**Kick-off: two-wheel self-balancing car chassis**

We supply teaching kits to schools and universities. Their control courses want a small car that stands on two coaxial wheels and steers by the difference in wheel speed. The kit includes a motor driver and a rechargeable 7.4 V battery. The customer adds the controller and its tilt sensor.

We plan 3,000 kits a year at a middle price. Cost matters, but not more than surviving a class.

**Targets**
- The bare chassis fits a tray pocket of 160 × 70 × 105 mm; driver and battery ship beside it. The whole kit weighs at most 450 g.
- It carries 300 g of boards and battery, centred up to 20 mm above its top face, and has the steady torque to hold that at a 10° lean.
- Unloaded speed is at least 1 m/s. Floor clearance is at least 8 mm, leaning included.
- The controller gets direction and at least 900 counts per wheel turn. Free play at the wheel stays under 2.5°.
- The controller is fed 5 V at 0.8 A.
- A hand may press on the middle of the top with 50 N.
- It runs 300 hours indoors on dusty classroom floors, with frequent stalls.

**Must fit**
- Controller boards with M3 holes on 58 × 49 mm.
- Each drive is also sold alone, for 25 mm round mounts: two M3 threads 17 mm apart, a 7 mm boss, and a 4 mm shaft measuring 3.5 mm over its flat.

We buy the motors. What lies between motor and wheel is ours, because classes take it apart with hand tools. The battery comes out without tools. The wheels should look like a road car's, since the kit sells partly on its picture.

We are a fine-mechanics workshop and assemble by hand. The budget allows one new gear-cutting tool for the whole product, if it needs any.

# The design

## What a lean asks of the motors

I put the top face 65.5 mm above the axle, so the payload's centre is at 85.5 mm. Its moment is 0.3 kg × 9.81 × 0.0855 m = 0.25 N m times the sine of the lean. Decks, posts and brackets add about 0.03. At 10° that makes 0.28 × 0.174 = 0.049 N m for both wheels.

A 24.4 mm brushed motor of frame 310 gives 9,800 rpm unloaded and 0.009 N m stalled at 7.4 V. With 48 mm wheels, three targets bound the reduction:

- Speed: 1 m/s is 398 rpm, so at most 24.6:1.
- Counts: a 13-pole-pair magnet on the rotor gives 52 edges a turn, so at least 17.3:1.
- Torque: at a third of stall and an estimated 65% efficiency, at least about 13:1.

I take 20.34:1. Each wheel then has 0.12 N m stalled and 0.04 rated.

## Two drives nose to tail, two decks above

Each drive measures 43.6 mm from gearbox face to rear shaft end. With the faces 95 mm apart, 95 − 2 × 43.6 = 7.8 mm remains between the shafts. The tyres stand 105 mm apart and are 19 mm wide, so the car is 143 mm wide.

| Choice | Alternative | Why it loses |
|---|---|---|
| Geared motors | Direct drive | 2 × 0.009 = 0.018 N m even when stalled; 0.049 is needed |
| Four gear stages | Three stages, 12:32 each, same module | Centre distance 6.6 plus tip radius 4.98 reaches 11.6 mm; the housing has at most 11.2 inside |
| Two decks | One deck, pack beside driver | One behind the other, 38 + 56 = 94 mm deep; the limit is 70. Side by side with the driver turned, they fill 94 of the 105 mm between the tyres and leave no place on the deck for the controller |
| 48 mm wheels | 40 mm wheels | 20 − 13 = 7 mm under the brackets; 8 is needed |

The 40 mm posts leave room to strap the 19 mm thick pack under the upper deck, with the driver on top.

## Twenty to one inside 25 mm

The stages are 14:26, 12:26, 12:26 and 12:28, all module 0.3, so one hob cuts every gear. The first and last pairs both have a centre distance of 0.3 × 40 / 2 = 6.0 mm, which brings the output back onto the motor's axis. Three compound gears share two axes. Their wheels reach 6.0 + 4.1 = 10.1 mm from the centre.

The last mesh is the hard one: 0.12 N m / 4.2 mm = 29 N at stall. Its pinion is cut on a hardened steel shaft and drives a steel gear 2.8 mm wide. I estimate flank stresses of 550 MPa rated and 950 MPa stalled, still to be tested. The pinions of the other two compound gears are bronze and serve as their own bearings, since only about 0.5 mm of metal lies between bore and tooth root. The second one's flanks see an estimated 350 MPa rated and 610 stalled; their wear life has to be worked out.

## An overhung wheel on one bush

A 6 mm sintered bush carries the output shaft and stands 2.3 mm out of the gearbox as the 7 mm boss. A second outboard bearing would get in the way of swapping wheels. The gear inside, and a washer and E-clip outside, set the end play.

As bought, the bush measures 7.03 mm and the fitted clip up to 7.3, too wide for a mount with a close 7 mm hole. So the bush's nose is turned to 6.95 mm, the clip is ground to 6.8 on a 3.2 mm mandrel, and the washer is 6 mm wide. The clip only takes end thrust, so it can spare the metal.

The press and the car's weight put (50 + 6) / 2 = 28 N on each wheel. The tyre's middle is 11.9 mm from the clip groove, where the shaft is 3.2 mm thick: 28 × 11.9 / 3.22 mm³ = 104 MPa. Annealed 303 yields from about 190 MPa, so it carries the press; rolling, at 3 N a wheel, bends the groove with only 11 MPa. The next smaller clip would need no grinding, but its 2.3 mm groove would raise the stress to 28 × 11.9 / 1.19 mm³ = 280 MPa.

## A wheel that hides its fixing

A brass hub slides up to the clip and locks on the flat with an M3 set screw. The key reaches it through a notch in the drum's edge, which the tyre then covers. Drum and spokes are separate mouldings: the drum stays black behind the windows, and only the face is chromed.

## Brackets and decks

The bracket is 1.5 mm steel with a round end of 13 mm radius about the axle, so leaning doesn't lower it. Four drawn collars give the M3 screws 2.8 mm of thread instead of 1.5. At the upper face-screw hole, 28 N × 13.75 mm / 8.55 mm³ = 45 MPa.

Both decks are the same 97 × 60 × 2.5 mm polycarbonate plate, which insulates the boards' solder joints. Acrylic could be cut by laser, but it cracks rather than bends when a hand presses near a long edge, and the broken edges could cut that hand. Pressed in the middle over the 89 mm post span, the upper deck has 43.6 mm of width left between its holes: 50 × 89 / 4 / 45.4 mm³ = 25 MPa. It sags by up to 50 × 89³ / (48 × 2,300 MPa × 56.8 mm⁴) = 5.6 mm, so a board on the lower deck must stay 6 mm clear of the pack.

## Pieces

| Piece | Material | Process, and what it asks |
|---|---|---|
| Deck | Polycarbonate | Milled from sheet; no tool, one drawing for both |
| Motor bracket | Steel DC01 | Stamped and bent; collars drawn in the die |
| Gearbox housing, plate | Zinc | Die-cast with draft; bores reamed afterwards |
| Stage wheel, output gear | 42CrMo4 | Turned and hobbed from pre-hardened bar |
| Pinion shaft | 42CrMo4 | Turned, hobbed, hardened, ground |
| Stage pinion | Phosphor bronze | Turned, hobbed |
| Motor pinion | Brass | Turned, hobbed; pressed on a plain shaft |
| Gear spacer, wheel hub | Brass | Turned |
| Output shaft | Stainless 303 | Turned; flat milled, seats ground |
| Wheel drum | ABS | Moulded; two slides form the beads |
| Spoke face | ABS | Moulded through its peg, chromed |
| Tyre | Natural rubber | Moulded hollow, stretched on |
| Encoder and driver boards | FR4 | Etched and reflowed |

I buy the motors, encoder magnets, bushes, pins, clips, washers, posts, spacers, screws, pack, straps, cables, connectors and slide switch. The bushes' noses are then turned and the clips ground, both in our workshop.

## Six cores a side

One flat cable per motor carries two motor leads, 3.3 V, ground and two encoder channels. Both motors are fixed to the body, so no cable crosses a moving joint. The driver plugs, about 17 × 5 mm, pass the decks' 19 × 10 mm opening. The driver board has a slide switch. Its dual bridge, 5 V converter and resettable cut-out for each motor aren't in the model yet, nor are the encoders' Hall sensors.

## Building and opening it

1. Press the pinion on the motor and screw on the housing.
2. Build the gear train on the plate, grease it, and close the box with two M2 screws.
3. Add encoder and bracket, and screw the drives under the lower deck from above.
4. Fit posts and upper deck, then the bare wheels, their set screws and last the tyres.

To open a drive, the class takes off the wheel, the upper deck, any board on the lower deck and the bracket. The gap between the motors is too short to draw the shaft out of a fixed bracket.

## Check against the brief

| Target | Verdict |
|---|---|
| Tray 160 × 70 × 105 mm | Met: 143 × 60 × 91.5 over the screw heads |
| Kit 450 g | Met by estimate: about 370 g, 400 at the heavy end |
| 300 g held at 10° | Met: 0.049 N m needed, 0.08 rated. Catching a fall is to be tested with a controller |
| 1 m/s | Met: 1.2 m/s unloaded |
| Clearance 8 mm | Met: 11 mm, also at 10° |
| 900 counts | Met on paper: 52 × 20.34 = 1,058. The two Hall sensors that count these and give direction must still be placed on the encoder board |
| Play under 2.5° | To be tested; estimate 1.9° |
| 5 V, 0.8 A | To be tested; converter meant for 1 A |
| 50 N press | To be tested: 25 MPa nominal in the deck, more at hole edges, to be worked out against a yield of about 60 |
| 300 hours, dust, stalls | To be tested, and brush life asked of the motor's maker; stalls need a stronger bridge |
| Controller board's holes | Holes met, room open: both decks have them, and the driver takes only the upper deck's. On the lower deck, a board that reaches more than 41 mm from the middle of its holes would meet the posts. A Raspberry Pi reaches 52.5 mm: the buyer must name the boards, or the driver must move to the lower deck, on shorter spacers that keep it 6 mm clear of the pack |
| Drive's threads and shaft | Met: two M3 17 mm apart; 3.99 mm shaft, 3.5 over its flat |
| Drive's 7 mm boss | Met: 6.95 mm, with a 6 mm washer and a 6.8 mm clip in front of it |
| Hand tools; battery without tools | Met; the gearbox and set screws need fresh thread locker after each opening |
| One gear cutter | Met: module 0.3 throughout |
| Road-car look | Met: dished chrome face with five split spokes |
| Middle price | Not costed; tool and piece prices are still to be asked for |

Weak spots still open:

- A press nearer a long edge loads the deck harder, and may leave it bent. The brief asks only for the middle; if the buyer wants such presses borne too, the deck needs more thickness.
- The cut-outs take seconds to end a stall. A double stall draws 3.6 A through a battery plug that bears 3 A steadily. That calls for a 4 A plug, and for another bridge: the planned TB6612FNG bears 1.2 A, a stalled motor takes up to 1.5.
- Bush play lets the overhung wheel wobble slightly. The 300-hour run must show what wear adds.

design.py (build123d, millimetres) builds the pieces and their assembly, and ends with product, the parts list, where each made piece names the folder of its shop programs. Its other words: bodies: what moves as one, the first standing still; joins: how the copies of a body hold; joints: a tree, each at 0 in the pose drawn; holds_by: the pair that keeps a setting, or hand, or load; couples: gears, screws, belts and cables; rolls: how it runs on the floor; cables: drawn only; order: each copy with the way it comes from, and how far; show: about six seconds of the product at work; along: threaded on before the wire is fixed; beside: lies by the product; carries: the load of its use; yearly: how many are made in a year; spec: the ratings, loads, sizes and flows of such a product; drives: what moves each axis; tools: tool points with their payload; balances: it walks, flies, swims or balances; tolerances: datums, sizes and fits that matter, by piece. Part 1 of 2:

FILE: design.py
"""Miniature two-wheel balancing chassis with two 310 encoder gearmotors; its driver board and 2S pack lie beside it."""

from math import acos, asin, atan2, cos, degrees, pi, radians, sin, sqrt, tan

from build123d import *


UP = (Align.CENTER, Align.CENTER, Align.MIN)
DOWN = (Align.CENTER, Align.CENTER, Align.MAX)
CUT = Mode.SUBTRACT
LEAD_IN = 0.3

# Screws: JIS B 1111 and ISO 4026 (M3), ISO 7045 and ISO 10642 (M2)
M3, M3_PITCH, M3_CLEAR = 3, 0.5, 3.2
M2, M2_PITCH, M2_CLEAR = 2, 0.4, 2.2
PAN_HEAD = {M3: (5.5, 2, 3.4), M2: (4, 1.6, 2)}  # diameter, height, span of the recess
SUNK_HEAD_D, SUNK_KEY, SUNK_BY = 4.48, 1.3, 0.2
SET_SCREW_L, SET_SCREW_KEY = 3, 1.5
POST_SCREW_L, BRACKET_SCREW_L, SHORT_SCREW_L, MOTOR_SCREW_L, PLATE_SCREW_L = 8, 6, 5, 4, 8

# Decks and posts
DECK_L, DECK_W, DECK_T, DECK_R = 97, 60, 2.5, 3
DECK_OVER_AXLE = 20.5
POST_GRID = (89, 52)
BOARD_GRID = (58, 49)  # Raspberry Pi hole pattern
BRACKET_GRID, BRACKET_GRID_X = (14, 16), 34
SLOT_GRID, SLOT_L, SLOT_W = (28, 40), 13, 3
OPENING_L, OPENING_W = 19, 10
OPENING_HOLES = [(13, 0), (0, 10), (-13, 0), (0, -10)]
POST_L, POST_AF, POST_THREAD = 40, 4.7, 8

# Motor bracket
BRACKET_X = 47.5  # its inner face, from the middle of the chassis
BRACKET_T, BRACKET_W, BRACKET_BEND_R = 1.5, 26, 0.8
FLANGE_L, FLANGE_R = 26, 3
COLLAR_D, COLLAR_H = M3 + BRACKET_T, 1.3  # drawn out of the flange and tapped M3
BRACKET_BORE = 7.5  # passes the boss, and an unground spare clip at its largest (7.3)

# Gearbox. Heights run outward along the axle from the motor's front face
BOX_D, BOX_L, PLATE_T = 25, 19, 3.5
HOUSING_L = BOX_L - PLATE_T
BOX_WALL, BOX_FLOOR, BOX_FILLET = 1.3, 1.5, 0.5
DRAFT_OUT, DRAFT_IN = 0.8, 1.5
SPIGOT_H, SPIGOT_WALL, SPIGOT_PLAY, SPIGOT_GAP = 1, 1.1, 0.1, 6
FACE_SCREW_PITCH = 17  # the two M3 of a 25 mm gearmotor's face
PLATE_SCREW_PITCH, COLUMN_D, COLUMN_THREAD = 18, 4, 5.5
MOTOR_SCREW_PITCH, MOTOR_SCREW_ANGLE = 16, -60  # their heads lie clear of the first wheel
SPOT_FACE_D, SPOT_FACE_Z = 4.2, BOX_FLOOR - 0.1  # flat seats for those heads, cut through the columns' fillets
PIN_D, PIN_L, PIN_Z = 2, 18, 0.5  # the second gear's pin: an ISO 8734 dowel, bonded in the plate with retaining compound
PIN_BORE = 2.03  # in plate, housing and spacers
PINION_BORE = 2.04  # as reamed; pressing its wheel on closes it by up to 0.02
JOURNAL_D, JOURNAL_BORE = 1.985, 2  # the last pinion is cut on a hardened shaft that runs in plate and housing
PIN_BOSS_D, BOSS_A_TOP, BOSS_B_TOP = 4, 2.5, 1.8  # the first wheel rides on boss A, and its teeth pass over the lower boss B

# Four greased spur stages, 14:26, 12:26, 12:26 and 12:28; teeth and bearings leave the wheel under 2 degrees of play
MODULE, PRESSURE_ANGLE, SHIFT, BACKLASH = 0.3, 20, 0.4, 0.015
MOTOR_TEETH, WHEEL_TEETH, PINION_TEETH, OUTPUT_TEETH = 14, 26, 12, 28
RATIO = WHEEL_TEETH**3 * OUTPUT_TEETH / (MOTOR_TEETH * PINION_TEETH**3)  # 20.34
STAGE_WHEEL_W, SPACER_D = 2, 2.8
MOTOR_PINION_W, OUTPUT_GEAR_W = 3, 2.8  # flank stress, rated and stalled: 550 and 950 MPa on the last, steel pinion; 350 and 610 on the bronze one before it
MOTOR_PINION_BORE = 1.98  # fine-bored H7, and pressed on the motor's plain shaft, with the shaft's rear end on the anvil
GEAR_BORE, GEAR_SEAT_D, GEAR_CHAMFER = 3, 3.025, 0.15  # bores are reamed H7, seats ground h6
END_PLAY = 0.1  # a quarter of the play along pin or pinion shaft; with all of it taken up, each gear still clears its neighbours by 0.25
STAGE_L = (HOUSING_L - BOSS_A_TOP - 4 * END_PLAY) / 2
SPACER_L = (HOUSING_L - BOSS_B_TOP - 4 * END_PLAY - STAGE_L) / 2
PIN_RADIUS = MODULE * (MOTOR_TEETH + WHEEL_TEETH) / 2
PIN_ANGLE = degrees(asin(MODULE * (PINION_TEETH + WHEEL_TEETH) / 4 / PIN_RADIUS))
FIRST_GEAR_Z = BOSS_A_TOP + END_PLAY
SECOND_GEAR_Z = BOSS_B_TOP + SPACER_L + 2 * END_PLAY
THIRD_GEAR_Z = HOUSING_L - END_PLAY - STAGE_L
SEAT_AT = THIRD_GEAR_Z - PIN_Z  # from the pinion shaft's inner end

# Output shaft and its bearing: the 4 mm D-shaft of a 25 mm gearmotor
SHAFT_D, SHAFT_FLAT, SHAFT_FLAT_L, SHAFT_OUT = 3.99, 3.5, 8, 11.5
BUSH_BORE, BUSH_D, BUSH_SEAT_D, BUSH_L, BUSH_OUT = 4.02, 7.03, 7, 6, 2.3  # ISO 2795, as sold (F7, s7); pressed in on a stepped 4 m5 mandrel, so its bore is sized last, to 4 H7
NOSE_D, NOSE_L = 6.95, BUSH_OUT + LEAD_IN  # turned down to pass a mount's 7 mm hole, from the foot of the seat's lead-in
WASHER_D, WASHER_BORE, WASHER_T = 6, 4.1, 0.2
CLIP_D, CLIP_T, GROOVE_D, GROOVE_W = 6.8, 0.6, 3.2, 0.65  # DIN 6799, its outside ground on a 3.2 mandrel
GEAR_PLAY, WASHER_PLAY = 0.15, 0.1  # at the two ends of the bush
BUSH_Z = BOX_L + BUSH_OUT - BUSH_L
SHAFT_Z = BUSH_Z - GEAR_PLAY - OUTPUT_GEAR_W
SHAFT_L = BOX_L + SHAFT_OUT - SHAFT_Z
WASHER_Z = BUSH_Z + BUSH_L + WASHER_PLAY
GROOVE_AT = WASHER_Z + WASHER_T - SHAFT_Z  # from the shaft's inner end

# Motor of frame 310
CAN_D, CAN_L, CAN_EDGE_R, CAN_BEAD, CAP_T = 24.4, 18.4, 1, 2.4, 1.3
CAN_WALL, CAN_THREAD, CAP_RIM = 0.8, 3, 2
MOTOR_BOSS_D, MOTOR_BOSS_H, MOTOR_PILOT_D = 5.95, 1.2, 6
MOTOR_BUSH_D, MOTOR_BUSH_L, MOTOR_BUSH_BORE = 4.4, 2, 2.04
FIELD_BORE, FIELD_L, ROTOR_Z = 17.6, 11, -9
CORE_D, CORE_L, CORE_HUB_D, POLE_W, SHOE_T, POLE_GAP = 17, 7, 5, 2.4, 1.1, 2
COIL_T, COIL_FROM, COIL_TO, COMMUTATOR_D = 1.6, 2.6, 6.6, 3.6
ROTOR_SHAFT_D, ROTOR_FRONT, ROTOR_REAR, ROTOR_PLAY = 2, 5, 24.6, 0.05
TAB_PITCH, TAB_W, TAB_T, TAB_OUT, BRUSH_W = 18.6, 1.5, 0.3, 2, 1
MOTOR_L = CAN_L + CAP_T

# Encoder
ENCODER_D, ENCODER_T, ENCODER_FLAT = 24, 1, 11.2
TONGUE_Y, TONGUE_W, TAB_HOLE_D = 16.5, 18, 1.8
ENCODER_BORE = 6.05  # drilled; it centres the board on the end cap's boss and takes the plug's push
MAGNET_D, MAGNET_T, MAGNET_BORE, MAGNET_OVER_BOARD = 14, 2, 1.96, 1.8
HALL_RADIUS, HALL_ANGLES = 6.5, (225, 315)  # 3.25 of the 13 pole pairs apart: quadrature
WAYS = 6
PH_PITCH, PH_SOCKET, PH_MOUTH_Y = 2, (16, 7.6, 5.5), 15.8  # JST PH, side entry
XH_PITCH, XH_SOCKET = 2.5, (17.4, 7, 6.1)  # XH series, side entry
XH_SLOT, XH_SLOT_PITCH = (1, 3), 12  # two slots in the socket's roof
XH_PINS_Y, XH_PIN_W, XH_PIN_L, XH_HOLE_D = -7.6, 0.64, 2.8, 0.95
SOCKET_WALL, SOCKET_BACK, PLUG_PLAY, PLUG_OUT, PLUG_KEY = 0.7, 2, 0.05, 2.5, (3, 0.5)

# Wheel. Heights run outward from the tyre's inner side
WHEEL_X, WHEEL_TURN = 52.5, {"left": 44, "right": 58}
TYRE_D, TYRE_W, RIM_D = 48, 19, 37
CROWN_DROP, SHOULDER_R = 1, 2.5
TYRE_WALL, TYRE_BORE = 2.4, 36.2  # stretched on the rim
TREAD_DEPTH, RING_GROOVE_W, CROSS_GROOVE_W, TREAD_PITCHES = 0.5, 0.6, 0.5, 60
RING_GROOVES = (4.4, 8.2, 10.8, 14.6)
SIPE_SLANTS = (50, -40, 15)  # on the three ribs between the ring grooves
HOOK_Z, HOOK_L = 16, 1.2
BARREL_WALL, BARREL_FROM, LIP_T = 1.3, 0.3, 1.4
WEB_Z, WEB_T, BEAD_H, BEAD_W, DRUM_FILLET = 13.5, 1.5, 1.2, 1.2, 0.5
HUB_D, HUB_COLLAR_L, HUB_BORE = 10, 5, 4  # a brass hub, slid on the shaft up to its clip and locked on its flat by a set screw
KNURL_D, KNURL_L, KNURL_BITE, KNURL_ROOM = 6, 7, 0.08, 0.3  # the hub's knurled shank is pressed warm into the drum's boss
BOSS_D, BOSS_FLAT, RIB_RAMP = 9, 0.5, 2
NOTCH_W, NOTCH_FLARE = 3.2, 5  # for the set screw's key, in the barrel's edge under the tyre
PEG_D, PEG_FLAT, PEG_L, PEG_WALL, PEG_PLAY = 4.5, 4, 2.6, 1, 0.2  # cored, so that the chrome doesn't sink over it
GATE_ROOM = 0.6  # under the peg's end, for the gate's vestige of 0.5 at most
SPOKES, RIB_T, RIB_FROM, DRAFT = 5, 1, 1, 1
FACE_BORE, FACE_STEP_D, FACE_STEP_Z = 32.8, 31, 16.5
SKIRT_Z, SKIRT_PLAY, SPOKE_UNDER_Z = 15.5, 0.1, 16.3
DISH = [(2.5, 16.8), (9.5, 18.6), (16.6, 18.7)]  # radius and height of the spokes' tops
SPOKE_T, SPOKE_DRAFT, SPLIT_FROM, SPLIT_W = 1.1, 3, 3.6, (1.8, 2.8)
NAVE_R, NAVE_T, POCKET_R = 8, 1.3, 1.6
MOCK_NUT_RADIUS, MOCK_NUT_AF, MOCK_NUT_H = 6.5, 1.6, 1.1
FACE_Z = WEB_Z + WEB_T
SET_SCREW_ANGLE = 180 / SPOKES  # midway between two ribs
HUB_L = KNURL_L + HUB_COLLAR_L

# Driver board, from its middle
DRIVER_L, DRIVER_W, DRIVER_T, DRIVER_R = 65, 56, 1.6, 3
DRIVER_SPACER_L = 10
DRIVER_AT = (122, 58)
XH_X = 12.5
TERMINAL_AT, TERMINAL_PITCH = (-28.4, -0.4), 5
SWITCH_PINS_AT, SWITCH_PITCH, SWITCH_BODY, SWITCH_REACH = (-19.7, -13.2), 4.7, (6.4, 12.8, 6.6), 4.4  # slide switch SS-12D06
SWITCH_LEG, SWITCH_WINDOW, KNOB, KNOB_THROW = (1.2, 0.6), (2, 2.6, 0.4), (4.4, 3.9, 3.9), 2.2
SWITCH_NOTCH = (2, 1.2, 0.4)
SWITCH_HOLE_D, SWITCH_LEG_L = 1.5, 2.8

# 2S pack and its plugs
CELL_D, CELL_L, SLEEVE_T, PACK_L, PACK_EDGE_R = 18.4, 65, 0.3, 68, 1.2
PAPER_T, SLEEVE_LAP = 0.3, 4
WAIST_R, WAIST_L, TAUT_R = 30, 9, 300  # the film is drawn in between the cells at its ends, and nearly flat between
CELL_PITCH, CELL_STRIP = 18.6, (6, 0.2)
PACK_AT = (88, 160)
STRAP_W, STRAP_L, STRAP_ROLL = 10, 200, (21, 10)  # two straps for the pack, which pass the decks' slots; rolled up
STRAPS_AT = [(57, 160), (57, 183)]
POWER_PLUG, BALANCE_PLUG = (8, 22, 6), (10, 7.5, 4.2)
POWER_PLUG_AT, BALANCE_PLUG_AT = (120, 154), (138, 152)
CORE_WIRE_D, POWER_WIRE_D, BALANCE_WIRE_D = 1.1, 2, 1.3

AXLE_Z = TYRE_D / 2
LOWER_DECK_Z = AXLE_Z + DECK_OVER_AXLE
UPPER_DECK_Z = LOWER_DECK_Z + DECK_T + POST_L
MOTOR_X = BRACKET_X - BOX_L
PACK_H = CELL_D + 2 * SLEEVE_T
TYRE_Z = WHEEL_X - MOTOR_X
BOSS_Z = WASHER_Z + WASHER_T + CLIP_T + HUB_COLLAR_L - TYRE_Z  # in the wheel, where the hub's collar meets the drum
SET_SCREW_Z = BOSS_Z - HUB_COLLAR_L / 2


def polar(radius, angle):
    return radius * cos(radians(angle)), radius * sin(radians(angle))


def grid(size, x=0):
    return [(x + i * size[0] / 2, j * size[1] / 2) for i in (-1, 1) for j in (-1, 1)]


def pair(pitch, angle=0):
    return [polar(pitch / 2, angle), polar(pitch / 2, angle + 180)]


def slope(angle):
    return tan(radians(angle))


def tip_diameter(teeth, shift):
    return MODULE * (teeth + 2 + 2 * shift)


DECK_BRACKET_HOLES = grid(BRACKET_GRID, -BRACKET_GRID_X) + grid(BRACKET_GRID, BRACKET_GRID_X)
DECK_HOLES = grid(POST_GRID) + grid(BOARD_GRID) + DECK_BRACKET_HOLES + OPENING_HOLES
FLANGE_HOLES = grid(BRACKET_GRID, BRACKET_GRID_X - BRACKET_X)
PIN_A, PIN_B = polar(PIN_RADIUS, PIN_ANGLE), polar(PIN_RADIUS, -PIN_ANGLE)
PIN_BOSSES = [(PIN_A, BOSS_A_TOP, JOURNAL_BORE), (PIN_B, BOSS_B_TOP, PIN_BORE)]  # place, top and bore
FACE_SCREWS = pair(FACE_SCREW_PITCH)
PLATE_SCREWS = pair(PLATE_SCREW_PITCH, 90)
MOTOR_SCREWS = pair(MOTOR_SCREW_PITCH, MOTOR_SCREW_ANGLE)
XH_PINS = [(((WAYS - 1) / 2 - k) * XH_PITCH, XH_PINS_Y) for k in range(WAYS)]  # from the middle of the socket's mouth


# ---------------------------------------------------------------- sketches and features that pieces share


def gear_outline(teeth, shift):
    """Involute teeth, the first of them on +x."""
    alpha, pitch = radians(PRESSURE_ANGLE), MODULE * teeth / 2
    base, tip, root = pitch * cos(alpha), tip_diameter(teeth, shift) / 2, pitch - MODULE * (1.25 - shift)
    thickness = MODULE * (pi / 2 + 2 * shift * tan(alpha)) - BACKLASH

    def flank(radius, middle, side):
        roll = acos(min(base / radius, 1))
        return polar(radius, middle + side * degrees(thickness / (2 * pitch) + tan(alpha) - alpha - tan(roll) + roll))

    with BuildSketch() as outline:
        with BuildLine():
            for k in range(teeth):
                middle, step = k * 360 / teeth, 360 / teeth
                for side in (-1, 1):
                    Line(flank(root, middle, side), flank(base, middle, side))
                    ThreePointArc(*(flank(radius, middle, side) for radius in (base, (base + tip) / 2, tip)))
                ThreePointArc(flank(tip, middle, -1), polar(tip, middle), flank(tip, middle, 1))
                ThreePointArc(flank(root, middle, 1), polar(root, middle + step / 2), flank(root, middle + step, -1))
        make_face()
    return outline.sketch


def d_outline(diameter, over_flat):
    """A circle with a flat on its +x side."""
    with BuildSketch() as outline:
        Circle(diameter / 2)
        with Locations((over_flat - diameter / 2, 0)):
            Rectangle(diameter, diameter, align=(Align.MIN, Align.CENTER), mode=CUT)
    return outline.sketch


def chamfered_bore(diameter, length, lead_in):
    """What a through hole with a lead-in at both ends takes away, from z = 0 up."""
    r = diameter / 2
    with BuildPart() as bore:
        with BuildSketch(Plane.XZ):
            Polygon((0, 0), (r + lead_in, 0), (r, lead_in), (r, length - lead_in), (r + lead_in, length), (0, length), align=None)
        revolve(axis=Axis.Z)
    return bore.part


def spur_gear(teeth, shift, width, bore):
    with BuildPart() as gear:
        extrude(gear_outline(teeth, shift), amount=width, dir=(0, 0, 1))
        add(chamfered_bore(bore, width, GEAR_CHAMFER), mode=CUT)
    return gear.part


def ring(outside, bore, length):
    with BuildPart() as part:
        Cylinder(outside / 2, length, align=UP)
        Hole(bore / 2)
    return part.part


def hexagon_bar(across_flats, length):
    with BuildPart() as bar:
        Cylinder(0.59 * across_flats, length, align=UP)
        chamfer(bar.edges().filter_by(GeomType.CIRCLE), 0.08 * across_flats)
        with BuildSketch():
            RegularPolygon(across_flats / 2, 6, major_radius=False)
        extrude(amount=length, mode=Mode.INTERSECT)
    return bar.part


# ---------------------------------------------------------------- frame


def make_deck():
    with BuildPart() as deck:
        with BuildSketch():
            RectangleRounded(DECK_L, DECK_W, DECK_R)
            SlotOverall(OPENING_L, OPENING_W, mode=CUT)
            with Locations(grid(SLOT_GRID)):
                SlotOverall(SLOT_L, SLOT_W, mode=CUT)
            with Locations(DECK_HOLES):
                Circle(M3_CLEAR / 2, mode=CUT)
        extrude(amount=DECK_T)
    return deck.part


def make_motor_bracket():
    """The flange's top is z = 0, the face that the gearbox bears on x = 0."""
    inside, outside = BRACKET_BEND_R, BRACKET_BEND_R + BRACKET_T
    with BuildPart() as bracket:
        with BuildSketch(Plane.XY.offset(-BRACKET_T)) as flange:
            with Locations((-inside, 0)):
                Rectangle(FLANGE_L - inside, BRACKET_W, align=(Align.MAX, Align.CENTER))
            fillet(flange.vertices().group_by(Axis.X)[0], FLANGE_R)
        extrude(amount=BRACKET_T)
        with Locations(FLANGE_HOLES):
            Cylinder(COLLAR_D / 2, BRACKET_T + COLLAR_H, align=DOWN)
            Cylinder(M3 / 2, BRACKET_T + COLLAR_H, align=DOWN, mode=CUT)
        with BuildSketch(Plane.XZ):
            with Locations((-inside, -outside)):
                Circle(outside)
                Circle(inside, mode=CUT)
                Rectangle(outside, outside, align=Align.MIN, mode=Mode.INTERSECT)
        extrude(amount=BRACKET_W / 2, both=True)
        with BuildSketch(Plane.YZ.shift_origin((0, 0, -DECK_OVER_AXLE))):
            Circle(BRACKET_W / 2)
            Rectangle(BRACKET_W, DECK_OVER_AXLE - outside, align=(Align.CENTER, Align.MIN))
            Circle(BRACKET_BORE / 2, mode=CUT)
            with Locations(pair(FACE_SCREW_PITCH, 90)):
                Circle(M3_CLEAR / 2, mode=CUT)
        extrude(amount=BRACKET_T)
    return bracket.part


def make_post():
    with BuildPart() as post:
        add(hexagon_bar(POST_AF, POST_L))
        with Locations((0, 0, 0), (0, 0, POST_L - POST_THREAD)):
            Cylinder(M3 / 2, POST_THREAD, align=UP, mode=CUT)
    return post.part


# ---------------------------------------------------------------- gearbox


def housing_casting():
    """The cup as it leaves the die, before its holes."""
    outside, inside = BOX_D / 2, BOX_D / 2 - BOX_WALL
    depth = HOUSING_L - BOX_FLOOR
    with BuildPart() as room:
        with BuildSketch(Plane.XY.offset(HOUSING_L)) as mouth:
            Circle(inside)
            with Locations(Rot(Z=90), Rot(Z=-90)), Locations(((PLATE_SCREW_PITCH + BOX_D) / 2, 0)):
                SlotCenterToCenter(BOX_D, COLUMN_D, mode=CUT)  # columns for the plate's screws
            fillet([corner for corner in mouth.vertices() if abs(abs(corner.X) - COLUMN_D / 2) < 0.01 and corner.Y**2 + corner.X**2 > (inside - 0.01) ** 2], 2 * BOX_FILLET)
        extrude(amount=-depth, taper=DRAFT_IN)
        fillet(room.edges().group_by(Axis.Z)[0], BOX_FILLET)
    with BuildPart() as cup:
        Cone(outside - HOUSING_L * slope(DRAFT_OUT), outside, HOUSING_L, align=UP)
        add(room.part, mode=CUT)
        for at, top, _ in PIN_BOSSES:
            with BuildSketch(Plane.XY.offset(top)):
                with Locations(at):
                    Circle(PIN_BOSS_D / 2)
            extrude(amount=BOX_FLOOR - top, taper=-2 * DRAFT_IN)
    return cup.part


def make_gearbox_housing():
    with BuildPart() as housing:
        add(housing_casting())
        add(chamfered_bore(MOTOR_PILOT_D, BOX_FLOOR, LEAD_IN), mode=CUT)
        with Locations(MOTOR_SCREWS):
            Cylinder(M2_CLEAR / 2, BOX_FLOOR, align=UP, mode=CUT)
            with Locations((0, 0, SPOT_FACE_Z)):
                Cylinder(SPOT_FACE_D / 2, HOUSING_L, align=UP, mode=CUT)
        for at, top, bore in PIN_BOSSES:
            with Locations((*at, top)):
                CounterSinkHole(bore / 2, bore / 2 + LEAD_IN, top, 90)
        with Locations((0, 0, HOUSING_L)), Locations(PLATE_SCREWS):
            Cylinder(M2 / 2, COLUMN_THREAD, align=DOWN, mode=CUT)
            Cylinder((M2 - M2_PITCH) / 2, COLUMN_THREAD + 3 * M2_PITCH, align=DOWN, mode=CUT)
    return housing.part


def plate_casting():
    """The plate as it leaves the die. Its spigot is in two arcs, clear of the housing's columns; the gear pin clocks it."""
    spigot = BOX_D / 2 - BOX_WALL - SPIGOT_PLAY
    with BuildPart() as plate:
        Cone(BOX_D / 2, BOX_D / 2 - PLATE_T * slope(DRAFT_IN), PLATE_T, align=UP)
        fillet(plate.edges().sort_by(Axis.Z)[-1], BOX_FILLET)
        with BuildSketch():
            Circle(spigot)
            Circle(spigot - SPIGOT_WALL, mode=CUT)
            Rectangle(SPIGOT_GAP, BOX_D, mode=CUT)
        extrude(amount=-SPIGOT_H, taper=4 * DRAFT_IN)
    return plate.part


def make_gearbox_plate():
    with BuildPart() as plate:
        add(plate_casting())
        add(chamfered_bore(BUSH_SEAT_D, PLATE_T, LEAD_IN), mode=CUT)
        for at, _, bore in PIN_BOSSES:
            with Locations(at):
                add(chamfered_bore(bore, PLATE_T, GEAR_CHAMFER), mode=CUT)
        with Locations(FACE_SCREWS):
            Cylinder(M3 / 2, PLATE_T, align=UP, mode=CUT)
        with Locations((0, 0, PLATE_T)), Locations(PLATE_SCREWS):
            CounterSinkHole(M2_CLEAR / 2, SUNK_HEAD_D / 2 + SUNK_BY, PLATE_T, 90)
    return plate.part


def make_motor_pinion():
    return spur_gear(MOTOR_TEETH, SHIFT, MOTOR_PINION_W, MOTOR_PINION_BORE)


def make_stage_wheel():
    return spur_gear(WHEEL_TEETH, -SHIFT, STAGE_WHEEL_W, GEAR_BORE)


def make_output_gear():
    return spur_gear(OUTPUT_TEETH, -SHIFT, OUTPUT_GEAR_W, GEAR_BORE)


def make_stage_pinion():
    """The wheel is pressed on the plain end, up to the teeth."""
    with BuildPart() as pinion:
        Cylinder(GEAR_SEAT_D / 2, STAGE_WHEEL_W, align=UP)
        chamfer(pinion.edges().sort_by(Axis.Z)[0], GEAR_CHAMFER)
        extrude(Plane.XY.offset(STAGE_WHEEL_W) * gear_outline(PINION_TEETH, SHIFT), amount=STAGE_L - STAGE_WHEEL_W, dir=(0, 0, 1))
        add(chamfered_bore(PINION_BORE, STAGE_L, GEAR_CHAMFER), mode=CUT)
    return pinion.part


def make_pinion_shaft():
    """The last pinion, in one with its journals and the seat of its wheel."""
    with BuildPart() as shaft:
        Cylinder(JOURNAL_D / 2, PIN_L, align=UP)
        chamfer(shaft.edges().filter_by(GeomType.CIRCLE), GEAR_CHAMFER)
        with Locations((0, 0, SEAT_AT)):
            Cylinder(GEAR_SEAT_D / 2, STAGE_WHEEL_W, align=UP)
        chamfer(shaft.edges().filter_by(GeomType.CIRCLE).group_by(SortBy.RADIUS)[-1].sort_by(Axis.Z)[0], GEAR_CHAMFER)
        extrude(Plane.XY.offset(SEAT_AT + STAGE_WHEEL_W) * gear_outline(PINION_TEETH, SHIFT), amount=STAGE_L - STAGE_WHEEL_W, dir=(0, 0, 1))
    return shaft.part


def make_gear_spacer():
    with BuildPart() as spacer:
        Cylinder(SPACER_D / 2, SPACER_L, align=UP)
        add(chamfered_bore(PIN_BORE, SPACER_L, GEAR_CHAMFER), mode=CUT)
    return spacer.part


def make_output_shaft():
    with BuildPart() as shaft:
        Cylinder(GEAR_SEAT_D / 2, OUTPUT_GEAR_W, align=UP)
        with Locations((0, 0, OUTPUT_GEAR_W)):
            Cylinder(SHAFT_D / 2, SHAFT_L - OUTPUT_GEAR_W, align=UP)
        ends = shaft.edges().filter_by(GeomType.CIRCLE).sort_by(Axis.Z)
        chamfer([ends[0], ends[-1]], LEAD_IN)
        with Locations((0, 0, GROOVE_AT)):
            add(ring(2 * SHAFT_D, GROOVE_D, GROOVE_W), mode=CUT)
        with Locations((SHAFT_FLAT - SHAFT_D / 2, 0, SHAFT_L)):
            Box(SHAFT_D, SHAFT_D, SHAFT_FLAT_L, align=(Align.MIN, Align.CENTER, Align.MAX), mode=CUT)
    return shaft.part


def make_gear_pin():
    with BuildPart() as pin:
        Cylinder(PIN_D / 2, PIN_L, align=UP)
        chamfer(pin.edges().filter_by(GeomType.CIRCLE), GEAR_CHAMFER)
    return pin.part


def make_output_bush():
    with BuildPart() as bush:
        add(ring(BUSH_D, BUSH_BORE, BUSH_L))
        chamfer(bush.edges().filter_by(GeomType.CIRCLE), LEAD_IN)
        with Locations((0, 0, BUSH_L - NOSE_L)):
            add(ring(2 * BUSH_D, NOSE_D, NOSE_L), mode=CUT)
    return bush.part


def make_thrust_washer():
    return ring(WASHER_D, WASHER_BORE, WASHER_T)


def make_e_clip():
    with BuildPart() as clip:
        with BuildSketch():
            Circle(CLIP_D / 2)
            Circle(GROOVE_D / 2, mode=CUT)
            Polygon((0, -0.42 * GROOVE_D), (CLIP_D, -0.7 * GROOVE_D), (CLIP_D, 0.7 * GROOVE_D), (0, 0.42 * GROOVE_D), align=None, mode=CUT)
            with Locations(polar(GROOVE_D / 2, 125), polar(GROOVE_D / 2, -125)):
                Circle(GROOVE_D / 4, mode=CUT)
        extrude(amount=CLIP_T)
    return clip.part


# ---------------------------------------------------------------- motor (bought as one unit) and encoder


def make_motor_can():
    with BuildPart() as can:
        Cylinder(CAN_D / 2, CAN_L, align=DOWN)
        fillet(can.edges().sort_by(Axis.Z)[-1], CAN_EDGE_R)
        with Locations((0, 0, -CAN_WALL)):
            Cylinder(CAN_D / 2 - CAN_WALL, CAN_L, align=DOWN, mode=CUT)
        with Locations((0, 0, CAN_BEAD - CAN_L)):
            Torus(CAN_D / 2 + 0.1, 0.25, mode=CUT)  # the bead that the end cap seats against
        Cylinder(MOTOR_BOSS_D / 2, MOTOR_BOSS_H, align=UP)
        Cylinder(MOTOR_BUSH_D / 2, 2 * MOTOR_BUSH_L, mode=CUT)
        with Locations(MOTOR_SCREWS):
            Cylinder(M2 / 2 + CAN_WALL, CAN_THREAD, align=DOWN)
            Cylinder(M2 / 2, CAN_THREAD, align=DOWN, mode=CUT)
    return can.part


def make_motor_magnet():
    return ring(CAN_D - 2 * CAN_WALL, FIELD_BORE, FIELD_L)


def make_motor_bush():
    return ring(MOTOR_BUSH_D, MOTOR_BUSH_BORE, MOTOR_BUSH_L)


def make_motor_end_cap():
    """Its outer face is z = 0."""
    with BuildPart() as cap:
        Cylinder(CAN_D / 2, CAP_T, align=UP)
        chamfer(cap.edges().sort_by(Axis.Z)[0], LEAD_IN)
        with Locations((0, 0, CAP_T)):
            add(ring(CAN_D - 2 * CAN_WALL, CAN_D - 4 * CAN_WALL, CAP_RIM))
        Cylinder(MOTOR_BOSS_D / 2, MOTOR_BOSS_H, align=DOWN)
        Cylinder(MOTOR_BUSH_D / 2, 2 * MOTOR_BUSH_L, mode=CUT)
        with Locations(pair(TAB_PITCH)):
            Box(TAB_W, TAB_T, CAP_T, align=UP, mode=CUT)
    return cap.part


def make_motor_brush():
    """A solder tab through the end cap, and the leaf from it that lies on the commutator."""
    lean = degrees(asin((COMMUTATOR_D + TAB_T) / TAB_PITCH))
    with BuildPart() as brush:
        with Locations((TAB_PITCH / 2, 0, -TAB_OUT)):
            Box(TAB_W, TAB_T, TAB_OUT + CAP_T + CAP_RIM, align=UP)
        with Locations(Pos(TAB_PITCH / 2, 0, CAP_T + CAP_RIM) * Rot(Z=-lean)):
            Box(TAB_PITCH / 2 + BRUSH_W, TAB_T, BRUSH_W, align=(Align.MAX, Align.CENTER, Align.MAX))
    return brush.part


def make_motor_rotor():
    """The plain ground shaft with its three-pole stack."""
    with BuildPart() as rotor:
        with BuildSketch(Plane.XY.offset(ROTOR_Z)):
            Circle(CORE_D / 2)
            Circle(CORE_D / 2 - SHOE_T, mode=CUT)
            with PolarLocations(CORE_D / 2, 3, start_angle=60):
                Rectangle(4 * SHOE_T, POLE_GAP, mode=CUT)
            with PolarLocations(0, 3):
                Rectangle((CORE_D - SHOE_T) / 2, POLE_W, align=(Align.MIN, Align.CENTER))
            Circle(CORE_HUB_D / 2)
        extrude(amount=CORE_L / 2, both=True)
        with Locations((0, 0, ROTOR_FRONT)):
            Cylinder(ROTOR_SHAFT_D / 2, ROTOR_FRONT + ROTOR_REAR, align=DOWN)
        ends = rotor.edges().filter_by(GeomType.CIRCLE).sort_by(Axis.Z)
        chamfer([ends[0], ends[-1]], GEAR_CHAMFER)
    return rotor.part


def make_motor_winding():
    """Three coils, their leads and the commutator."""
    coil_end = ROTOR_Z - CORE_L / 2 - COIL_T
    with BuildPart() as coil:
        with BuildSketch(Plane.YZ.offset(COIL_FROM).shift_origin((COIL_FROM, 0, ROTOR_Z))):
            RectangleRounded(POLE_W + 2 * COIL_T, CORE_L + 2 * COIL_T, COIL_T)
            Rectangle(POLE_W, CORE_L, mode=CUT)
        extrude(amount=COIL_TO - COIL_FROM)
        with Locations((ROTOR_SHAFT_D / 2 + TAB_T, 0, coil_end)):
            Box(COIL_FROM, TAB_T, 2 * TAB_T, align=(Align.MIN, Align.CENTER, Align.CENTER))
    with BuildPart() as winding:
        with PolarLocations(0, 3):
            add(coil.part)
        with Locations((0, 0, ROTOR_PLAY - CAN_L)):
            add(ring(COMMUTATOR_D, ROTOR_SHAFT_D, CAN_L + coil_end + COIL_T / 2))
    return winding.part


def encoder_outline():
    """Corners of the encoder board, from the flat round to the tongue on its +x side."""
    r = ENCODER_D / 2
    corner = (TONGUE_W / 2, TONGUE_Y)
    leaves = degrees(atan2(corner[1], corner[0]) - acos(r / sqrt(corner[0] ** 2 + corner[1] ** 2)))
    return (sqrt(r**2 - ENCODER_FLAT**2), -ENCODER_FLAT), polar(r, -30), polar(r, leaves), corner


def make_encoder_board():
    flat, round_side, leaves, corner = encoder_outline()
    with BuildPart() as board:
        with BuildSketch():
            with BuildLine():
                Line((0, flat[1]), flat)
                ThreePointArc(flat, round_side, leaves)
                Polyline(leaves, corner, (0, TONGUE_Y))
                mirror(about=Plane.YZ)
            make_face()
            Circle(ENCODER_BORE / 2, mode=CUT)
            with Locations(pair(TAB_PITCH)):
                Circle(TAB_HOLE_D / 2, mode=CUT)
        extrude(amount=ENCODER_T, dir=(0, 0, 1))
    return board.part


def make_encoder_magnet():
    with BuildPart() as magnet:
        add(ring(MAGNET_D, MAGNET_BORE, MAGNET_T))
        chamfer(magnet.edges().filter_by(GeomType.CIRCLE), GEAR_CHAMFER)
    return magnet.part


# ---------------------------------------------------------------- wheel


def tyre_section(less=0):
    """The tyre's section as if solid; with less, what lies that far under the tread."""
    crown, side = TYRE_D / 2 - less, TYRE_D / 2 - CROWN_DROP - less
    with BuildSketch() as section:
        with BuildLine():
            ThreePointArc((side, less), (crown, TYRE_W / 2), (side, TYRE_W - less))
            Polyline((side, less), (TYRE_BORE / 2, less), (TYRE_BORE / 2, TYRE_W - less), (side, TYRE_W - less))
        make_face()
        fillet(section.vertices().group_by(Axis.X)[-1], max(SHOULDER_R - less, LEAD_IN))
    return section.sketch


def tyre_carcass():
    with BuildPart() as carcass:
        with BuildSketch(Plane.XZ) as section:
            add(tyre_section())
            chamfer(section.vertices().group_by(Axis.X)[0], BARREL_FROM)
            add(tyre_section(TYRE_WALL), mode=CUT)
            with Locations([(tread_radius(z) - TREAD_DEPTH - 0.2, z) for z in RING_GROOVES]):
                Rectangle(SHOULDER_R, RING_GROOVE_W, align=(Align.MIN, Align.CENTER), mode=CUT)
        revolve(axis=Axis.Z)
    return carcass.part


def cross_groove(start, end):
    """One groove that follows the tread from height start to end, over the shoulder if it gets there."""
    with BuildPart() as groove:
        with BuildSketch(Plane.XZ):
            with Locations((TYRE_D / 2 - CROWN_DROP - SHOULDER_R / 2, start)):
                Rectangle(2 * SHOULDER_R, end - start, align=Align.MIN)
            add(tyre_section(TREAD_DEPTH), mode=CUT)
        extrude(amount=CROSS_GROOVE_W / 2, both=True)
    return groove.part


def tread_radius(z):
    return TYRE_D / 2 - CROWN_DROP * (2 * z / TYRE_W - 1) ** 2


def sipe(z, length, slant):
    """A straight cut in the tread about height z, turned by slant from the axle's direction."""
    with BuildPart() as cut:
        with Locations(Pos(tread_radius(z) - TREAD_DEPTH + 0.1, 0, z) * Rot(X=slant)):
            Box(2 * TREAD_DEPTH + CROWN_DROP, CROSS_GROOVE_W, length, align=(Align.MIN, Align.CENTER, Align.CENTER))
    return cut.part


def make_tyre():
    step, every, other = 360 / TREAD_PITCHES, TREAD_PITCHES, TREAD_PITCHES // 2
    ribs = zip(RING_GROOVES, RING_GROOVES[1:], SIPE_SLANTS, (other, other, every))
    tread = [  # a cut, how many go round, the angle of the first
        (cross_groove(-1, RING_GROOVES[0]), every, step / 2),
        (cross_groove(RING_GROOVES[-1], TYRE_W + 1), other, step / 2),
        (cross_groove(HOOK_Z, TYRE_W + 1), other, -step / 2),
        (sipe(HOOK_Z, HOOK_L, 90), other, -step / 3),
        *((sipe((a + b) / 2, (b - a) / cos(radians(slant)), slant), count, step / 2) for a, b, slant, count in ribs),
    ]
    grooves = [place * cut for cut, count, first in tread for place in PolarLocations(0, count, start_angle=first)]
    with BuildPart() as tyre:
        add(tyre_carcass())
        add(grooves, mode=CUT, clean=False)
    return tyre.part


def make_wheel_hub():
    """Its knurled end is z = 0, and the set screw's hole is on +x."""
    with BuildPart() as hub:
        Cylinder(KNURL_D / 2, KNURL_L, align=UP)
        chamfer(hub.edges().sort_by(Axis.Z)[0], LEAD_IN)
        with Locations((0, 0, KNURL_L)):
            Cylinder(HUB_D / 2, HUB_COLLAR_L, align=UP)
        add(chamfered_bore(HUB_BORE, HUB_L, LEAD_IN), mode=CUT)
        with Locations(Pos(Z=HUB_L - HUB_COLLAR_L / 2) * Rot(Y=90)):
            Cylinder(M3 / 2, HUB_D, align=UP, mode=CUT)
    return hub.part


def key_notch():
    """What the notch takes out of the barrel, in line with the set screw."""
    r, depth = NOTCH_W / 2, SET_SCREW_Z - BARREL_FROM
    x, y = polar(r, NOTCH_FLARE)
    mouth = x + (y + depth) * slope(NOTCH_FLARE)
    with BuildPart() as notch:
        with BuildSketch(Plane.YZ.rotated((0, 0, SET_SCREW_ANGLE)).offset(RIM_D / 2 - 2 * BARREL_WALL)):
            with BuildLine():
                Polyline((-x, SET_SCREW_Z + y), (-mouth, BARREL_FROM), (mouth, BARREL_FROM), (x, SET_SCREW_Z + y))
                ThreePointArc((x, SET_SCREW_Z + y), (0, SET_SCREW_Z + r), (-x, SET_SCREW_Z + y))
            make_face()
        extrude(amount=3 * BARREL_WALL, dir=(*polar(1, SET_SCREW_ANGLE), 0))
    return notch.part


def make_wheel_drum():
    outside, inside, top = RIM_D / 2, RIM_D / 2 - BARREL_WALL, TYRE_W - LIP_T
    boss_root, barrel_root = BOSS_D / 2, inside - (RIB_FROM - BARREL_FROM) * slope(DRAFT)
    seat, floor, ramp = (KNURL_D - KNURL_BITE) / 2, BOSS_Z + KNURL_L + KNURL_ROOM, HUB_D / 2 + BOSS_FLAT
    with BuildPart() as pockets:  # between the ribs
        with BuildSketch(Plane.XY.offset(RIB_FROM)) as mouths:
            Circle(barrel_root)
            Circle(boss_root, mode=CUT)
            with PolarLocations(0, SPOKES):
                Rectangle(outside, RIB_T, align=(Align.MIN, Align.CENTER), mode=CUT)
            fillet(mouths.vertices(), 1.5 * DRUM_FILLET)
        extrude(amount=WEB_Z - RIB_FROM, taper=DRAFT)
        fillet(pockets.edges().group_by(Axis.Z)[-1], DRUM_FILLET)
    with BuildPart() as drum:
        with BuildSketch(Plane.XZ) as section:
            Polygon(
                (0, floor), (seat, floor), (seat, BOSS_Z + LEAD_IN), (seat + LEAD_IN, BOSS_Z), (ramp, BOSS_Z), (ramp + RIB_RAMP, RIB_FROM), (barrel_root, RIB_FROM),
                (inside, BARREL_FROM), (outside, BARREL_FROM), (outside, top), (inside + LEAD_IN, top),
                (inside, top - LEAD_IN), (inside, SKIRT_Z), (inside - LEAD_IN, FACE_Z), (0, FACE_Z), align=None)
            for z, way in ((TYRE_WALL, 1), (TYRE_W - TYRE_WALL, -1)):  # beads that the tyre's walls lie against
                bead = [(outside, z), (outside + BEAD_H, z + way * LEAD_IN / 2), (outside + BEAD_H, z + way * (BEAD_W - LEAD_IN / 2)), (outside, z + way * BEAD_W)]
                Polygon(*bead[::way], align=None)
            fillet(section.vertices().filter_by_position(Axis.X, outside, outside).filter_by_position(Axis.Y, TYRE_WALL, TYRE_W - TYRE_WALL), LEAD_IN)
            fillet([section.vertices().sort_by_distance(corner)[0] for corner in ((inside, FACE_Z, 0), (seat, floor, 0))], DRUM_FILLET)
        revolve(axis=Axis.Z)
        add([pockets.part, key_notch()], mode=CUT)
        socket = d_outline(PEG_D + PEG_PLAY, PEG_FLAT + PEG_PLAY)
        extrude(Plane.XY.offset(FACE_Z) * socket, amount=-PEG_L - GATE_ROOM, taper=DRAFT / 2, mode=CUT)
    return drum.part


def face_underside():
    """Radius and height along the spoke face's hidden side, from the middle to the lip."""
    skirt, seat = RIM_D / 2 - BARREL_WALL - SKIRT_PLAY, TYRE_W - LIP_T
    nave = [(0, FACE_Z), (NAVE_R, FACE_Z), (NAVE_R + 3, SPOKE_UNDER_Z), (FACE_STEP_D / 2 - 1, SPOKE_UNDER_Z)]
    return [*nave, (FACE_STEP_D / 2 - LEAD_IN, SKIRT_Z), (skirt - LEAD_IN, SKIRT_Z), (skirt, SKIRT_Z + LEAD_IN), (skirt, seat), (RIM_D / 2, seat)]


def spoke_gaps():
    """Outlines, at the height of the lip, of the split in the spoke on +x and of the window half a pitch further on."""
    reach, (near, far) = RIM_D / 2, SPLIT_W
    with BuildSketch() as split_gap:
        Polygon((SPLIT_FROM, -near / 2), (reach, -far / 2), (reach, far / 2), (SPLIT_FROM, near / 2), align=None)
        with Locations((SPLIT_FROM, 0)):
            Circle(near / 2)
    with BuildSketch() as window:
        Polygon((0, 0), polar(2 * reach, 0), polar(2 * reach, 360 / SPOKES), align=None)
        with PolarLocations(0, 2, angular_range=360 / SPOKES, endpoint=True):
            flare = (far - near) / 2 / (reach - SPLIT_FROM)
            sides = [(x, near / 2 + SPOKE_T + flare * (x - SPLIT_FROM)) for x in (0, 2 * reach)]
            Polygon(*[(x, -y) for x, y in sides], *sides[::-1], align=None, mode=CUT)
        fillet(window.vertices().sort_by_distance((0, 0, 0))[0], POCKET_R)
    return split_gap.sketch, window.sketch


def spoke_gap(outline, floor):
    """What that outline takes out of the face: down through it, out to the stepped ring, and above floor's (radius, height) points."""
    with BuildPart() as gap:
        extrude(outline, amount=TYRE_W - FACE_Z + 0.5, taper=SPOKE_DRAFT)
        mirror(about=Plane.XY.offset(TYRE_W / 2), mode=Mode.REPLACE)
        with BuildSketch(Plane.YZ):
            step = [(FACE_STEP_D / 2 - 0.2, FACE_Z - 1), (FACE_STEP_D / 2, FACE_STEP_Z), (FACE_BORE / 2 - LEAD_IN, FACE_STEP_Z), (FACE_BORE / 2, TYRE_W + 1)]
            Polygon(*floor, *step, (0, TYRE_W + 1), align=None)
        revolve(axis=Axis.Z, mode=Mode.INTERSECT)
    return gap.part


def make_spoke_face():
    split_outline, window_outline = spoke_gaps()
    top, lip, shelf = TYRE_W, RIM_D / 2, FACE_Z + NAVE_T
    split_gap = spoke_gap(split_outline, [(0, FACE_Z - 1)])
    window = spoke_gap(window_outline, [(0, shelf), (NAVE_R, shelf), (NAVE_R + LEAD_IN, FACE_Z - 1)])
    with BuildPart() as face:
        with BuildSketch(Plane.XZ):
            with BuildLine():
                Polyline((0, DISH[0][1]), *face_underside(), (lip - 0.1, top - 0.5))
                ThreePointArc((lip - 0.1, top - 0.5), (lip - 0.8, top), DISH[-1])
                ThreePointArc(*DISH)
                Line(DISH[0], (0, DISH[0][1]))
            make_face()
        revolve(axis=Axis.Z)
        with PolarLocations(0, SPOKES):
            add(window, mode=CUT)
            add(split_gap, mode=CUT)
        with BuildSketch(Plane.XY.offset(shelf)):
            with PolarLocations(MOCK_NUT_RADIUS, SPOKES, start_angle=180 / SPOKES):
                RegularPolygon(MOCK_NUT_AF / 2, 6, major_radius=False)
        extrude(amount=MOCK_NUT_H, taper=SPOKE_DRAFT)
        extrude(Plane.XY.offset(FACE_Z) * d_outline(PEG_D, PEG_FLAT), amount=-PEG_L, taper=DRAFT)
        core = d_outline(PEG_D - 2 * PEG_WALL, PEG_FLAT - 2 * PEG_WALL)
        extrude(Plane.XY.offset(FACE_Z - PEG_L) * core, amount=DISH[0][1] - NAVE_T - FACE_Z + PEG_L, taper=DRAFT / 2, mode=CUT)
    return face.part


# ---------------------------------------------------------------- driver board, plugs and pack


def make_driver_board():
    with BuildPart() as board:
        with BuildSketch():
            RectangleRounded(DRIVER_L, DRIVER_W, DRIVER_R)
            with Locations(grid(BOARD_GRID)):
                Circle(M3_CLEAR / 2, mode=CUT)
            with Locations(SWITCH_PINS_AT), GridLocations(1, SWITCH_PITCH, 1, 3):
                Circle(SWITCH_HOLE_D / 2, mode=CUT)
            with Locations([(x, DRIVER_W / 2) for x in (-XH_X, XH_X)]), Locations(XH_PINS):
                Circle(XH_HOLE_D / 2, mode=CUT)
        extrude(amount=DRIVER_T)
    return board.part


def make_driver_spacer():
    with BuildPart() as spacer:
        add(hexagon_bar(POST_AF, DRIVER_SPACER_L))
        Hole(M3 / 2)
    return spacer.part


def make_switch_case():
    """It lies on its side, and its middle leg goes down through the origin."""
    depth, _, height = SWITCH_BODY
    leg_w, leg_t = SWITCH_LEG
    with BuildPart() as case:
        with Locations((-SWITCH_REACH, 0)):
            Box(*SWITCH_BODY, align=(Align.MAX, Align.CENTER, Align.MIN))
        with Locations((-SWITCH_REACH - depth / 4, 0, height)), GridLocations(1, 8, 1, 2):
            Box(*SWITCH_WINDOW, align=DOWN, mode=CUT)
        with Locations((-SWITCH_REACH, 0, height)):
            Box(*SWITCH_NOTCH, align=(Align.MAX, Align.CENTER, Align.MAX), mode=CUT)
        with Locations((-SWITCH_REACH - depth, 0, height / 2)):
            Box(depth, KNOB[1] + KNOB_THROW, KNOB[2], mode=CUT)
        with GridLocations(1, SWITCH_PITCH, 1, 3):
            with Locations((0, 0, height / 2)):
                Box(SWITCH_REACH, leg_w, leg_t, align=(Align.MAX, Align.CENTER, Align.MAX))
                Box(leg_t, leg_w, height / 2 + SWITCH_LEG_L, align=DOWN)
    return case.part


def make_switch_knob():
    depth, _, height = SWITCH_BODY
    with BuildPart() as knob:
        with Locations((-SWITCH_REACH - depth / 2, KNOB_THROW / 2, height / 2)):
            Box(KNOB[0] + depth / 2, *KNOB[1:], align=(Align.MAX, Align.CENTER, Align.CENTER))
        chamfer(knob.edges().group_by(Axis.X)[0], LEAD_IN)
    return knob.part


def plug_outline(size, play):
    """A plug's keyed section, with x across the ways and y up from the board."""
    width, _, height = size
    with BuildSketch() as outline:
        with Locations((0, SOCKET_WALL + play)):
            Rectangle(width - 4 * SOCKET_WALL - 2 * play, height - 2 * SOCKET_WALL - PLUG_KEY[1] - 2 * play, align=(Align.CENTER, Align.MIN))
            Rectangle(PLUG_KEY[0] - 2 * play, height - 2 * SOCKET_WALL - 2 * play, align=(Align.CENTER, Align.MIN))
    return outline.sketch


def socket(size):
    """A side-entry socket that stands on z = 0, with its mouth at y = 0, open toward +y."""
    with BuildPart() as body:
        Box(*size, align=(Align.CENTER, Align.MAX, Align.MIN))
        extrude(Plane.XZ * plug_outline(size, 0), amount=size[1] - SOCKET_BACK, mode=CUT)
    return body.part


def plug(size):
    """The plug for that socket, as it sits in it."""
    with BuildPart() as body:
        extrude(Plane.XZ.offset(-PLUG_OUT) * plug_outline(size, PLUG_PLAY), amount=size[1] - SOCKET_BACK + PLUG_OUT)
        with Locations((0, PLUG_OUT, SOCKET_WALL + PLUG_PLAY)):  # finger grip
            Box(size[0] - SOCKET_WALL, 1, size[2] - 2 * SOCKET_WALL, align=(Align.CENTER, Align.MAX, Align.MIN))
    return body.part


def make_encoder_socket():
    return socket(PH_SOCKET)


def make_encoder_plug():
    return plug(PH_SOCKET)


def make_driver_socket():
    with BuildPart() as body:
        add(socket(XH_SOCKET))
        with Locations((0, 0, XH_SOCKET[2])), Locations(pair(XH_SLOT_PITCH)):
            Box(*XH_SLOT, XH_SOCKET[2] / 2, align=(Align.CENTER, Align.MAX, Align.MAX), mode=CUT)
    return body.part


def make_socket_pin():
    """What stands out of the socket's back, bent down through the origin."""
    top = (XH_SOCKET[2] + XH_PIN_W) / 2
    with BuildPart() as pin:
        with Locations((0, 0, top)):
            Box(XH_PIN_W, XH_PIN_W, top + XH_PIN_L, align=DOWN)
            Box(XH_PIN_W, -XH_PINS_Y - XH_SOCKET[1], XH_PIN_W, align=(Align.CENTER, Align.MIN, Align.MAX))
    return pin.part


def make_driver_plug():
    return plug(XH_SOCKET)

def pack_outline(less=0, waist_r=WAIST_R):
    """Round both cells, and drawn in a little between them; with less, what lies that far inside."""
    r, centre = PACK_H / 2 - less, CELL_PITCH / 2
    angle = degrees(acos(centre / (PACK_H / 2 + waist_r)))
    x, y = polar(r, angle)
    waist = centre * slope(angle) - waist_r - less
    with BuildSketch() as outline:
        with BuildLine():
            for s in (-1, 1):
                ThreePointArc((s * (centre - x), -y), (s * (centre + r), 0), (s * (centre - x), y))
                ThreePointArc((centre - x, s * y), (0, s * waist), (x - centre, s * y))
        make_face()
    return outline.sketch


def pack_body(less=0):
    """The pack as if solid; with less, what lies that far inside."""
    sections = [(less, WAIST_R), (2 * PACK_EDGE_R, WAIST_R), (WAIST_L, TAUT_R)]
    sections += [(PACK_L - z, waist_r) for z, waist_r in sections[::-1]]
    with BuildPart() as body:
        loft([Plane.XY.offset(z) * pack_outline(less, waist_r) for z, waist_r in sections], ruled=True)
        ends = body.edges().group_by(Axis.Z)
        fillet(ends[0] + ends[-1], PACK_EDGE_R - less)
    return body.part


def make_pack_sleeve():
    """Shrink film round both cells, lapped over the ends."""
    with BuildPart() as sleeve:
        add(pack_body())
        add(pack_body(SLEEVE_T), mode=CUT)
        extrude(pack_outline(SLEEVE_LAP), amount=PACK_L, dir=(0, 0, 1), mode=CUT)
    return sleeve.part


def make_pack_cells():
    """Two 18650 cells side by side, and the nickel strip that joins them in series."""
    with BuildPart() as cells:
        with Locations(pair(CELL_PITCH)):
            Cylinder(CELL_D / 2, CELL_L, align=UP)
        chamfer(cells.edges().filter_by(GeomType.CIRCLE), LEAD_IN)
        Box(CELL_PITCH, *CELL_STRIP, align=UP)
    return cells.part


def make_pack_paper():
    with BuildPart() as paper:
        extrude(pack_outline(PACK_EDGE_R), amount=PAPER_T, dir=(0, 0, 1))
    return paper.part


def make_pack_guard():
    with BuildPart() as guard:
        extrude(pack_outline(SLEEVE_LAP / 2), amount=PACK_L - CELL_L - 2 * (SLEEVE_T + PAPER_T), dir=(0, 0, 1))
    return guard.part


def make_pack_strap():
    return ring(*STRAP_ROLL, STRAP_W)


def make_power_plug():
    """The two-pin plug latched in its socket, along y."""
    width, length, height = POWER_PLUG
    with BuildPart() as coupled:
        Box(width - 2, length, height - 1, align=UP)
        Box(width, length / 2, height, align=UP)
        with Locations((0, 0, height)):
            Box(width / 3, length / 2, 1, align=(Align.CENTER, Align.MAX, Align.CENTER))  # latch
        with BuildSketch():
            wing = [(width / 2 - 0.5, 0), (width / 2 + 2.5, length / 4), (width / 2 + 2.5, length / 2 - 2), (width / 2 + 1.5, length / 2 - 2), (width / 2 + 1.5, length / 4 + 0.5), (width / 2 - 0.5, 2)]
            Polygon(*wing, align=None)
            mirror(about=Plane.YZ)
        extrude(amount=height - 2, dir=(0, 0, 1))
    return coupled.part


def make_balance_plug():
    width, length, height = BALANCE_PLUG
    with BuildPart() as body:
        Box(width, length, height, align=UP)
        with Locations((0, 0, height)), GridLocations(2 * XH_PITCH, 1, 2, 1):
            Box(0.8, length, 1.2)  # keys
        with Locations((0, -length / 2, height / 2)), GridLocations(XH_PITCH, 1, 3, 1):
            Box(1.2, length / 2, 1.2, mode=CUT)
    return body.part


# ---------------------------------------------------------------- screws


def cross_recess(span):
    """A cross recess sunk from z = 0."""
    with BuildPart() as recess:
        Cone(span / 6, span / 2, span / 2, align=DOWN)
        with BuildSketch():
            Rectangle(span, span / 4)
            Rectangle(span / 4, span)
        extrude(amount=-span, mode=Mode.INTERSECT)
    return recess.part


def pan_screw(d, length):
    head, height, span = PAN_HEAD[d]
    with BuildPart() as screw:
        Cylinder(head / 2, height, align=UP)
        fillet(screw.edges().sort_by(Axis.Z)[-1], (head - span) / 2 - 0.05)
        Cylinder(d / 2, length, align=DOWN)
        chamfer(screw.edges().sort_by(Axis.Z)[0], 0.12 * d)
        with Locations((0, 0, height)):
            add(cross_recess(span), mode=CUT)
    return screw.part


def make_post_screw():
    return pan_screw(M3, POST_SCREW_L)


def make_bracket_screw():
    return pan_screw(M3, BRACKET_SCREW_L)


def make_short_screw():
    return pan_screw(M3, SHORT_SCREW_L)


def make_motor_screw():
    return pan_screw(M2, MOTOR_SCREW_L)


def make_plate_screw():
    with BuildPart() as screw:
        Cone(M2 / 2, SUNK_HEAD_D / 2, (SUNK_HEAD_D - M2) / 2, align=DOWN)
        Cylinder(M2 / 2, PLATE_SCREW_L, align=DOWN)
        chamfer(screw.edges().sort_by(Axis.Z)[0], 0.1 * M2)
        with BuildSketch():
            RegularPolygon(SUNK_KEY / 2, 6, major_radius=False)
        extrude(amount=-0.4 * M2, mode=CUT)
    return screw.part


def make_set_screw():
    with BuildPart() as screw:
        Cylinder(M3 / 2, SET_SCREW_L, align=DOWN)
        chamfer(screw.edges().sort_by(Axis.Z)[0], 0.12 * M3)
        with BuildSketch():
            RegularPolygon(SET_SCREW_KEY / 2, 6, major_radius=False)
        extrude(amount=-0.4 * SET_SCREW_L, mode=CUT)
    return screw.part


# ---------------------------------------------------------------- places

SIDES = {"left": -1, "right": 1}  # copies are numbered left first
DRIVES = {side: Pos(way * MOTOR_X, 0, AXLE_Z) * Rot(Y=way * 90) for side, way in SIDES.items()}
DRIVER_FOOT = Pos(*DRIVER_AT, PAN_HEAD[M3][1])  # it stands on the heads of the screws that fix it to a deck
DRIVER = DRIVER_FOOT * Pos(Z=DRIVER_SPACER_L)
PACK = Pos(PACK_AT[0], PACK_AT[1] - PACK_L / 2, PACK_H / 2) * Rot(X=-90)
ENCODER = Pos(Z=-MOTOR_L) * Rot(Y=180)
ENCODER_SOCKET = ENCODER * Pos(0, PH_MOUTH_Y, ENCODER_T)
DRIVER_SOCKETS = {side: DRIVER * Pos(way * XH_X, DRIVER_W / 2, DRIVER_T) for side, way in SIDES.items()}
SWITCH = DRIVER * Pos(*SWITCH_PINS_AT, DRIVER_T)
WHEELS = {side: DRIVES[side] * Rot(Z=WHEEL_TURN[side]) for side in SIDES}
FLAT = Rot(Z=SET_SCREW_ANGLE)  # the shaft's flat, in the wheel
HUB = FLAT * Pos(Z=TYRE_Z + BOSS_Z + KNURL_L) * Rot(X=180)
SET_SCREW = FLAT * Pos(SHAFT_FLAT - SHAFT_D / 2 + SET_SCREW_L, 0, TYRE_Z + SET_SCREW_Z) * Rot(Y=90)


def in_drives(*places):
    return [drive * place for drive in DRIVES.values() for place in places]


def in_wheels(place):
    return [wheel * place for wheel in WHEELS.values()]


def meshed(at, z, toward, gap_of=0):
    """A gear's place with a tooth toward its mate, or with a gap if its number of teeth is given."""
    turn = degrees(atan2(toward[1] - at[1], toward[0] - at[0]))
    return Pos(*at, z) * Rot(Z=turn + (180 / gap_of if gap_of else 0))


AXLE = (0, 0)
STAGES = [(PIN_A, FIRST_GEAR_Z, AXLE, PIN_B), (PIN_B, SECOND_GEAR_Z, PIN_A, PIN_A), (PIN_A, THIRD_GEAR_Z, PIN_B, AXLE)]  # pin, height, driven from, drives

if __name__ == "__main__":
    deck, bracket, post = make_deck(), make_motor_bracket(), make_post()
    post_screw, bracket_screw, short_screw, set_screw = make_post_screw(), make_bracket_screw(), make_short_screw(), make_set_screw()
    motor_screw, plate_screw = make_motor_screw(), make_plate_screw()
    housing, plate, pin, spacer = make_gearbox_housing(), make_gearbox_plate(), make_gear_pin(), make_gear_spacer()
    motor_pinion, stage_wheel, stage_pinion, output_gear = make_motor_pinion(), make_stage_wheel(), make_stage_pinion(), make_output_gear()
    pinion_shaft, shaft, bush, washer, clip = make_pinion_shaft(), make_output_shaft(), make_output_bush(), make_thrust_washer(), make_e_clip()
    can, field, motor_bush, cap, brush = make_motor_can(), make_motor_magnet(), make_motor_bush(), make_motor_end_cap(), make_motor_brush()
    rotor, winding, encoder, magnet = make_motor_rotor(), make_motor_winding(), make_encoder_board(), make_encoder_magnet()
    hub, drum, face, tyre = make_wheel_hub(), make_wheel_drum(), make_spoke_face(), make_tyre()
    encoder_socket, encoder_plug, driver_socket, driver_plug = make_encoder_socket(), make_encoder_plug(), make_driver_socket(), make_driver_plug()
